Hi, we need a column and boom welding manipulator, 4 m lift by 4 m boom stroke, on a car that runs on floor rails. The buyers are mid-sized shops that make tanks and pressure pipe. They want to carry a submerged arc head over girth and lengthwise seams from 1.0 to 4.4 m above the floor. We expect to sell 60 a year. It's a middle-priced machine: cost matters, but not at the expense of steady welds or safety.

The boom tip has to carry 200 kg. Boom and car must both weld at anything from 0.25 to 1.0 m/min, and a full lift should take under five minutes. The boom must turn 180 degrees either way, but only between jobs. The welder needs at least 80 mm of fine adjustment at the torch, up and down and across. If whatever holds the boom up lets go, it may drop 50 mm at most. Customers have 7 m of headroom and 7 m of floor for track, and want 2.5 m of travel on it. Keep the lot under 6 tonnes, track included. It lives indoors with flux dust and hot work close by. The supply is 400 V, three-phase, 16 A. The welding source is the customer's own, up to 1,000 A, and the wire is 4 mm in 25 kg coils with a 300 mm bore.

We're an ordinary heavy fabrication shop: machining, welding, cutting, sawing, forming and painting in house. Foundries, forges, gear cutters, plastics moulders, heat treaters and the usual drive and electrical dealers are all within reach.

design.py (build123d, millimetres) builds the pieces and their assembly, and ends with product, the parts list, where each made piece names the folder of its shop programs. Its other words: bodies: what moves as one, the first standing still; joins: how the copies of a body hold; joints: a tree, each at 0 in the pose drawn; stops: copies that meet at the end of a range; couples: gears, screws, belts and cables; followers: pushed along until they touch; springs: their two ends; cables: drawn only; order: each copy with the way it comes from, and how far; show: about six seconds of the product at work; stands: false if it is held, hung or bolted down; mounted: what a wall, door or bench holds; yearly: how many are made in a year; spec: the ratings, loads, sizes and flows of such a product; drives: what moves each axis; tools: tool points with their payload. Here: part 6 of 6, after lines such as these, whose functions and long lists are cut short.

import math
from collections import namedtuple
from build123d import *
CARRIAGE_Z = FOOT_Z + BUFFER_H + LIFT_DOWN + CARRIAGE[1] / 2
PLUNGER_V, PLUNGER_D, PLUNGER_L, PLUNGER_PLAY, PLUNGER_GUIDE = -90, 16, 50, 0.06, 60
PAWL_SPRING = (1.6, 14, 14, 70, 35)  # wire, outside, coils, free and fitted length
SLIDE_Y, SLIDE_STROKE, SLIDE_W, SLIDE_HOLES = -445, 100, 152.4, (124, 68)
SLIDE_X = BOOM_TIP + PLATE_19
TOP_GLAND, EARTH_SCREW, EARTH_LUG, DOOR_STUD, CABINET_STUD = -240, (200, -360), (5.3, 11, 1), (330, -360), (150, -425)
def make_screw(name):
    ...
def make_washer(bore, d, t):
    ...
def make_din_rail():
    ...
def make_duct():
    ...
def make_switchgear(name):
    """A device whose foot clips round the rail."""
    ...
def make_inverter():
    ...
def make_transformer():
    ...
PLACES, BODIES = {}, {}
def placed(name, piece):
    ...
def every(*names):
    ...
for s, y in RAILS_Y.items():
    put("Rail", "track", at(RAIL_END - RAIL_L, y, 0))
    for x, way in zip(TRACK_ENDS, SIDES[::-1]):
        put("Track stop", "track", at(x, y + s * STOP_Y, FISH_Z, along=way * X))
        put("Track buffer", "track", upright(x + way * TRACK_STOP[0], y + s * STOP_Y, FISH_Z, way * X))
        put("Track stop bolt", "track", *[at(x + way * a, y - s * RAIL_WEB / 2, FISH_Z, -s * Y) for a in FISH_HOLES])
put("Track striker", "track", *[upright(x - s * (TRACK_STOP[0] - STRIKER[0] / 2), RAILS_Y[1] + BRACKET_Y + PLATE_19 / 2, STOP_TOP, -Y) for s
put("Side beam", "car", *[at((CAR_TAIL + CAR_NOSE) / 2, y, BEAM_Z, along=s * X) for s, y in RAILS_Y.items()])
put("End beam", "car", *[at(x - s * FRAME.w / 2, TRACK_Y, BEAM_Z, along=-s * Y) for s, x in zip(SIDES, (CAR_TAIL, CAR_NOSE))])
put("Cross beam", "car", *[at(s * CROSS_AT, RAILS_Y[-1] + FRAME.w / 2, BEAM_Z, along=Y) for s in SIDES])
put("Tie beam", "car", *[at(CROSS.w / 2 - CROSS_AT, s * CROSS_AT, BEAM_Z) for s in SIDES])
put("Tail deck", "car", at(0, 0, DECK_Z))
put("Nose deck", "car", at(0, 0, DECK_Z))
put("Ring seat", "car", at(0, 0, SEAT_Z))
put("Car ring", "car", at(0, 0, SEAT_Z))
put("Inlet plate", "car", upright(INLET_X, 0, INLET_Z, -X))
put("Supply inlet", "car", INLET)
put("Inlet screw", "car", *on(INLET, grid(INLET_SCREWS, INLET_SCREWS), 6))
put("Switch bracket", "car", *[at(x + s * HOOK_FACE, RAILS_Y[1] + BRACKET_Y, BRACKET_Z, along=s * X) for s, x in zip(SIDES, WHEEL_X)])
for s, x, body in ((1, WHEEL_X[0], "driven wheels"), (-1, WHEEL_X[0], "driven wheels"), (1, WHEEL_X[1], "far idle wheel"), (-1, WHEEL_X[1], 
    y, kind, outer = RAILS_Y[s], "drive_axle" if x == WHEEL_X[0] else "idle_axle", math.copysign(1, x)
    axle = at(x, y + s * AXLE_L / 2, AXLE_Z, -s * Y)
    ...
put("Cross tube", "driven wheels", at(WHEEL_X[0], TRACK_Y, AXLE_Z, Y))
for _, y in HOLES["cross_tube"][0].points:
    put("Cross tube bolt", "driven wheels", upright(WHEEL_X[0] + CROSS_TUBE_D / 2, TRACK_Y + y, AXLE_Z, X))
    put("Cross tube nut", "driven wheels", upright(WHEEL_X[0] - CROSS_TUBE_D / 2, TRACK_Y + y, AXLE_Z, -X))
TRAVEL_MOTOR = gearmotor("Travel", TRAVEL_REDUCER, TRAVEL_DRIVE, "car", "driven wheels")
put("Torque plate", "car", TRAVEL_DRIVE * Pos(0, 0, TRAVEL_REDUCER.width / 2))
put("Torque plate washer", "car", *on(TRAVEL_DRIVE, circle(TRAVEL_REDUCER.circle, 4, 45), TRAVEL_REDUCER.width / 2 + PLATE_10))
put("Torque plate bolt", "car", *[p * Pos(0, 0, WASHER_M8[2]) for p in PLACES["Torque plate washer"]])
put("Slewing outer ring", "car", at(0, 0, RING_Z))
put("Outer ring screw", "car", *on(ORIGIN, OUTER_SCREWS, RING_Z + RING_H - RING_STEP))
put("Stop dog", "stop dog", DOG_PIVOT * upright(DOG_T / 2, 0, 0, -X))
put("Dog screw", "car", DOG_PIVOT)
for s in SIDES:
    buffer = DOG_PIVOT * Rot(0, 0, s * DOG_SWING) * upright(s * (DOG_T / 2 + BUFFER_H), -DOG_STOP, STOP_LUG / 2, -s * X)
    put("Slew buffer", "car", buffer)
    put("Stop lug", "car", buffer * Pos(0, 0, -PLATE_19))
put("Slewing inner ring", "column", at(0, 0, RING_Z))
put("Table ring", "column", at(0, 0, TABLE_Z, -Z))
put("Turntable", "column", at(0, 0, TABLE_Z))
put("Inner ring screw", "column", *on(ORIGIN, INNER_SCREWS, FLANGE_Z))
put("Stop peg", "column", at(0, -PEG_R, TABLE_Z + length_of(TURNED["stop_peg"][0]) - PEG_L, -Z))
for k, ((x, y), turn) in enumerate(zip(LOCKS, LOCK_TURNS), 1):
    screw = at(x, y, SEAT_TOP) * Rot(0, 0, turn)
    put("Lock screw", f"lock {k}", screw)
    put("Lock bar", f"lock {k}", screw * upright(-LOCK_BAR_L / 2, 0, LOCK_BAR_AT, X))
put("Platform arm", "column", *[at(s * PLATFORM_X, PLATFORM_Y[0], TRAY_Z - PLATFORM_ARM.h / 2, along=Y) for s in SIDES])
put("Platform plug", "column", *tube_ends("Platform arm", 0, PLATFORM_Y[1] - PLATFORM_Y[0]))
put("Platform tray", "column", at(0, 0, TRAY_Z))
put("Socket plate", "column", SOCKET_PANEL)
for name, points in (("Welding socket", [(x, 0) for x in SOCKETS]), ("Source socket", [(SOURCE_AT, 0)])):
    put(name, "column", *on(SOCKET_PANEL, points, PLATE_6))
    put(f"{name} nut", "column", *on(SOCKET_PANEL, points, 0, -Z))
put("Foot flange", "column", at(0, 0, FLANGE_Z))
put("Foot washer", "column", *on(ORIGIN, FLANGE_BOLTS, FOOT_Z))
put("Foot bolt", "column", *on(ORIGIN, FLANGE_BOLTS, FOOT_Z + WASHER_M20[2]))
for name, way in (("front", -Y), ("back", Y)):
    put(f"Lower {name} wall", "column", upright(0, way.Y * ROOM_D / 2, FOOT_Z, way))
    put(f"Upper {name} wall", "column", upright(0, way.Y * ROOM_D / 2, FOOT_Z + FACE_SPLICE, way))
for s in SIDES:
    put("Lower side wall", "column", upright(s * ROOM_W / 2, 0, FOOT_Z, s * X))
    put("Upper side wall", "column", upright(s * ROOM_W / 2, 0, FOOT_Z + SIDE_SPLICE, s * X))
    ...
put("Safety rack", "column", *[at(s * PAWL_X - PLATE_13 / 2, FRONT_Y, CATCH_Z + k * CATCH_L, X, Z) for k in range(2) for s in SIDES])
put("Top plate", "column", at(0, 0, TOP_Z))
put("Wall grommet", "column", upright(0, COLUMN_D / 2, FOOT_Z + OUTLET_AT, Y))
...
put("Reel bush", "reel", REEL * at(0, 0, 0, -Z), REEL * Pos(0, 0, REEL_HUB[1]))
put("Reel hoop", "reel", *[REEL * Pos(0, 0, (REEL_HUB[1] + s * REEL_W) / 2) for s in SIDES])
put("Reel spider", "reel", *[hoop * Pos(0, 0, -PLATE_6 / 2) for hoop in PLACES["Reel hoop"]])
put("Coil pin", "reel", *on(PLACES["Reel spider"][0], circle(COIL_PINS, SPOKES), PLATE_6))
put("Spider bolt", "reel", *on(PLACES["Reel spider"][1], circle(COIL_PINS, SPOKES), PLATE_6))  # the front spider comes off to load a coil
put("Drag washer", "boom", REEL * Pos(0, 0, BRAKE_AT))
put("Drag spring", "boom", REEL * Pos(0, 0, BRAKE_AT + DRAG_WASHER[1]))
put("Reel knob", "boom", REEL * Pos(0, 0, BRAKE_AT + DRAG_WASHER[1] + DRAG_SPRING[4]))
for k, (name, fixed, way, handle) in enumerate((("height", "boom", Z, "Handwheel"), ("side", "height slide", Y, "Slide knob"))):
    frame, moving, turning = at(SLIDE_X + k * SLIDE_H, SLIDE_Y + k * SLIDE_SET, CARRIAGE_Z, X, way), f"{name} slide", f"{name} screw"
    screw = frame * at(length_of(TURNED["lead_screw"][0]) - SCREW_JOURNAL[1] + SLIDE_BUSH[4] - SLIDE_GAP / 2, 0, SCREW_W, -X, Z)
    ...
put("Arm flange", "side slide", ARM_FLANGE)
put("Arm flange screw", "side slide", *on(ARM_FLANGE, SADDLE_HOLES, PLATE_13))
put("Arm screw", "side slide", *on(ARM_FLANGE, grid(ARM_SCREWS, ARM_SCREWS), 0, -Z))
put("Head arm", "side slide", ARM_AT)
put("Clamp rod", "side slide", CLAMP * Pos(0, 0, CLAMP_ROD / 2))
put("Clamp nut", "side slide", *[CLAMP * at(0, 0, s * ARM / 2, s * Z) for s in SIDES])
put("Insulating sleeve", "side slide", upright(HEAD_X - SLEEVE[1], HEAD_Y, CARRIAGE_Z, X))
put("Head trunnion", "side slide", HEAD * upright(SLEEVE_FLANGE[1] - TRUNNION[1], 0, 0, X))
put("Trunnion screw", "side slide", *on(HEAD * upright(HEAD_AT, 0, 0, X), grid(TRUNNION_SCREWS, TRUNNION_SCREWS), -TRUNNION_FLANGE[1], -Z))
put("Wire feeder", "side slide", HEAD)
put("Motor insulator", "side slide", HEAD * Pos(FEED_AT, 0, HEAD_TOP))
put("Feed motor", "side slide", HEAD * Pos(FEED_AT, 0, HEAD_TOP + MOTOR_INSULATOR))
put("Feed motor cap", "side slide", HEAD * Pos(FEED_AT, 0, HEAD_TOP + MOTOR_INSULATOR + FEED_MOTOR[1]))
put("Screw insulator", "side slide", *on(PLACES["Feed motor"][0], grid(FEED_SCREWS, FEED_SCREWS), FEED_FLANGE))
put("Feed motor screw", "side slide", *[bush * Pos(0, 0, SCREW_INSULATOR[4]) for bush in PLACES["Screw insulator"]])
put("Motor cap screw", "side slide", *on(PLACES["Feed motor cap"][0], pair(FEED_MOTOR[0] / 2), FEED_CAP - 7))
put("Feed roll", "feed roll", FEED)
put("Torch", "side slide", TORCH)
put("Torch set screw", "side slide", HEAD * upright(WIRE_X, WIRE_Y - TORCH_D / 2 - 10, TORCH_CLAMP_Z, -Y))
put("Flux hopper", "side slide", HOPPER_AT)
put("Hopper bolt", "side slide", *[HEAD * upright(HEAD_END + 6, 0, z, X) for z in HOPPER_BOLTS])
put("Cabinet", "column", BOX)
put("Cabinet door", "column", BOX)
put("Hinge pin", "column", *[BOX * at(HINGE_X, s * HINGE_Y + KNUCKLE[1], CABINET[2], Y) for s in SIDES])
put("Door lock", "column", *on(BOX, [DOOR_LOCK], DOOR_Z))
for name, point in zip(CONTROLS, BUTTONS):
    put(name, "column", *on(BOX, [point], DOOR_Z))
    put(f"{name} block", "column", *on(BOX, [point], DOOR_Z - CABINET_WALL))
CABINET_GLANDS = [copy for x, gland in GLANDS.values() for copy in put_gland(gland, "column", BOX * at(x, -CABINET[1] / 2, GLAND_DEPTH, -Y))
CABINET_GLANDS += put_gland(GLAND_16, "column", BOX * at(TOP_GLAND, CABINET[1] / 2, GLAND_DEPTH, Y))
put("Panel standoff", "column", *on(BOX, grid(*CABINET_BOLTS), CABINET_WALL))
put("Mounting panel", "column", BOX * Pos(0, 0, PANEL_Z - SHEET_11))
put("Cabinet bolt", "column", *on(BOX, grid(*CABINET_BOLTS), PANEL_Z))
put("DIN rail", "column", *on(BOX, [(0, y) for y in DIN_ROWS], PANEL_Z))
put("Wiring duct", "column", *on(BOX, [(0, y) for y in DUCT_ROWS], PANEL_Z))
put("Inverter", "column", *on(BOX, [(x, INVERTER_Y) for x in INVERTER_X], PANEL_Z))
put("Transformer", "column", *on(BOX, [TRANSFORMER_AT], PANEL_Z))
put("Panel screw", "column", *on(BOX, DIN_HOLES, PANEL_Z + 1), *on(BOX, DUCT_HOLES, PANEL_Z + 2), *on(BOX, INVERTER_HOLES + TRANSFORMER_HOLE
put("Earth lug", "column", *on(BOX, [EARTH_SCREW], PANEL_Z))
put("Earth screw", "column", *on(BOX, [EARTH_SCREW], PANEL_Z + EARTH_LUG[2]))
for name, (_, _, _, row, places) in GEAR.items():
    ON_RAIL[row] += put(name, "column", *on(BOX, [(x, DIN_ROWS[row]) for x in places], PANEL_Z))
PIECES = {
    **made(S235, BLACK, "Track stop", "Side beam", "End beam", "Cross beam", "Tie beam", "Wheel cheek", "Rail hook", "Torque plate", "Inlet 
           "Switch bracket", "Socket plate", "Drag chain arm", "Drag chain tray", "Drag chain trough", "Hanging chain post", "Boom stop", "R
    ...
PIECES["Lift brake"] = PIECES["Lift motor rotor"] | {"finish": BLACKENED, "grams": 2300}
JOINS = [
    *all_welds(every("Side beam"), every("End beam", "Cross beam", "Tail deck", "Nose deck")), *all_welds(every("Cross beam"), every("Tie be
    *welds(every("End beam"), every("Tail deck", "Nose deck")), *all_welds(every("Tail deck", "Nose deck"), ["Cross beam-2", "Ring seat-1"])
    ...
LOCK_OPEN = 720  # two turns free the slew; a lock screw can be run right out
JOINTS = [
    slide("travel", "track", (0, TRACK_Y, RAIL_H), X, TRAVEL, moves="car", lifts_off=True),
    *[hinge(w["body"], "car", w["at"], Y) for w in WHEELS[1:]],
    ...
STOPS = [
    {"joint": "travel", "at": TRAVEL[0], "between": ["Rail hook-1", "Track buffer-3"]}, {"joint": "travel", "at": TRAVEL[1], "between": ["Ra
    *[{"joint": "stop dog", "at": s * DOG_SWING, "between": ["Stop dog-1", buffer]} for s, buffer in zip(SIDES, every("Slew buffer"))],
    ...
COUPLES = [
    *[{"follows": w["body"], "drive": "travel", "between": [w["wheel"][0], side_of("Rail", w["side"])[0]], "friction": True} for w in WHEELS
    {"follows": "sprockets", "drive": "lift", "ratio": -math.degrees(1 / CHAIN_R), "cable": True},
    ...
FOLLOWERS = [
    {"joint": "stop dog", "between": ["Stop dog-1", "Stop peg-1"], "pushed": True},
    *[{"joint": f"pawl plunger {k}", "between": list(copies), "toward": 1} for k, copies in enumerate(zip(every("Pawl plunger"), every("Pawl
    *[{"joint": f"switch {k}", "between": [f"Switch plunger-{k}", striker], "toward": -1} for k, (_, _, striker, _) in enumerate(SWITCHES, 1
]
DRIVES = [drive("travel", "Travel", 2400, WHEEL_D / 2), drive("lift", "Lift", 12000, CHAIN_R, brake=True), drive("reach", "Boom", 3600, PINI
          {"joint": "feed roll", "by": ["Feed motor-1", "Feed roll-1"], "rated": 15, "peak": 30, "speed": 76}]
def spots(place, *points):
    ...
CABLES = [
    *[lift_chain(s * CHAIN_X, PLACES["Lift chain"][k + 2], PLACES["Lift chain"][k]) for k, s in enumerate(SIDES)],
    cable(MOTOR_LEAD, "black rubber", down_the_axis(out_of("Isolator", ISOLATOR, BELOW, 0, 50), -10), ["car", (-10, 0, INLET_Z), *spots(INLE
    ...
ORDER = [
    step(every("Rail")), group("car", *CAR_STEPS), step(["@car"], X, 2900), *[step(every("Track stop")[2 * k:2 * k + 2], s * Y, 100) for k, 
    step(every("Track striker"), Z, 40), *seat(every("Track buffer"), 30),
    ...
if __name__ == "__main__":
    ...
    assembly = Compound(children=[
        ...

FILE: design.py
        *placed("DIN rail", make_din_rail()),  # DIN rail
        *placed("Wiring duct", make_duct()),  # Wiring duct
        *placed("Inverter", make_inverter()),  # Inverter
        *placed("Transformer", make_transformer()),  # Transformer
        *placed("Panel screw", make_screw("Panel screw")),  # Panel screw
        *placed("Earth lug", make_washer(*EARTH_LUG)),  # Earth lug
        *placed("Earth screw", make_screw("Earth screw")),  # Earth screw
        *placed("Circuit breaker", make_switchgear("Circuit breaker")),  # Circuit breaker
        *placed("Motor protector", make_switchgear("Motor protector")),  # Motor protector
        *placed("Phase relay", make_switchgear("Phase relay")),  # Phase relay
        *placed("Control fuse", make_switchgear("Control fuse")),  # Control fuse
        *placed("Feed fuse", make_switchgear("Feed fuse")),  # Feed fuse
        *placed("Rectifier", make_switchgear("Rectifier")),  # Rectifier
        *placed("Feed controller", make_switchgear("Feed controller")),  # Feed controller
        *placed("Weld contactor", make_switchgear("Weld contactor")),  # Weld contactor
        *placed("Contactor", make_switchgear("Contactor")),  # Contactor
        *placed("Safety relay", make_switchgear("Safety relay")),  # Safety relay
        *placed("Terminal block", make_switchgear("Terminal block")),  # Terminal block
        *placed("Earth bar", make_switchgear("Earth bar")),  # Earth bar
    ])

product = {
    "name": "Column and boom welding manipulator, 4 m x 4 m, on a rail car",
    "yearly": 60,
    "pieces": PIECES,

    "bodies": BODIES,
    "joins": JOINS,
    "joints": JOINTS,
    "stops": STOPS,
    "couples": COUPLES,
    "followers": FOLLOWERS,
    "drives": DRIVES,
    "springs": [{"copy": f"Pawl spring-{k}", "from": ["carriage", list(*spots(place, (0, 0, PLUNGER_L + PAWL_SPRING[4])))], "to": [f"pawl plunger {k}", list(*spots(place, (0, 0, PLUNGER_L)))]}
                for k, place in enumerate(PLUNGERS, 1)],
    "tools": [{"on": "Tip plate-1", "at": [SLIDE_X, SLIDE_Y, CARRIAGE_Z], "payload_kg": 200}],
    # Supply: 400 V 16 A, three phases, from the inlet under the car by a 5 x 1.5 mm2 cable up the slew axis to the lockable isolator on the column, and on to the main contactor.
    # Travel motor, 1.9 A: inverter 1 behind its breaker, 4 x 1.5 mm2 down the slew axis; the car's two limit switches work on that inverter's inputs.
    # Boom motor, 1.5 A: inverter 2, 4 x 1.5 mm2 in the hanging chain.
    # Lift motor, 1.9 A, and its brake, 0.1 A: motor protector, two interlocked contactors and the brake contactor, 7 x 1.5 mm2 up the column's back.
    # Control: 24 V 6 A from the transformer, fuse and rectifier. The phase relay and the three emergency stops (door, column, pendant) work on the safety relay.
    # That relay drops the main contactor, for car, boom and lift, and the weld contactor, whose poles carry the feed controller's 110 V and the source's start loop.
    # Weld: the pendant inches the wire, sets wire speed and voltage, and starts and stops the feed controller. This runs feed motor, source and boom together, and ends the weld if the boom stops.
    # Its 8-core cable to the source socket carries the start loop, the 0 to 10 V setting and the arc voltage.
    # The 36-core cable in the hanging chain ends in the carriage's junction box. It serves the lift's and the boom's limit switches (contactor coils and inverter inputs),
    # the slack chain switch (coil of the lowering contactor), the pendant, and the wire feed motor, 110 V 1.8 A; the last two run on through the boom's chain and the boom.
    # Earth: the bar has a wire to the panel, the enclosure and the door. The panel's bolts earth the column, and a core of each cable its motor or the junction box.
    # Gear case, torch, hopper and reel are at the wire's voltage, and are insulated from arm, post and feed motor, so that no earth core meets the welding circuit.
    # Welding current, to 1000 A without a break, comes from a source of its own: 2 x 185 mm2 from the sockets under the platform through both chains to the torch.
    # The return lead goes from the work to the source. The wire, which runs from the reel to the feeder, and the flux are used up, and are left out
    "cables": CABLES,
    "order": ORDER,
    "show": [{"move": {"lift": 2200, "lock 1": LOCK_OPEN, "lock 2": LOCK_OPEN}, "seconds": 1.3},
             {"move": {"slew": -40, "travel": -1500}, "seconds": 1.2},
             {"move": {"lift": 1600, "lock 1": 0, "lock 2": 0, "height screw": 7200, "side screw": -5400}, "seconds": 0.7},
             {"move": {"reach": -2400, "feed roll": 720, "reel": 110}, "seconds": 1.8, "steady": True},
             {"move": {"lift": 1800, "lock 1": LOCK_OPEN, "lock 2": LOCK_OPEN}, "seconds": 0.3},
             {"move": {"slew": 0, "travel": 0, "reach": 0, "lift": 0}, "seconds": 1.3}],
    "stands": False,
    "mounted": every("Rail"),  # their clips and anchors go with the floor
    "spec": {"grams": 5000000,
             "volts": 400, "watts": 2500},
}
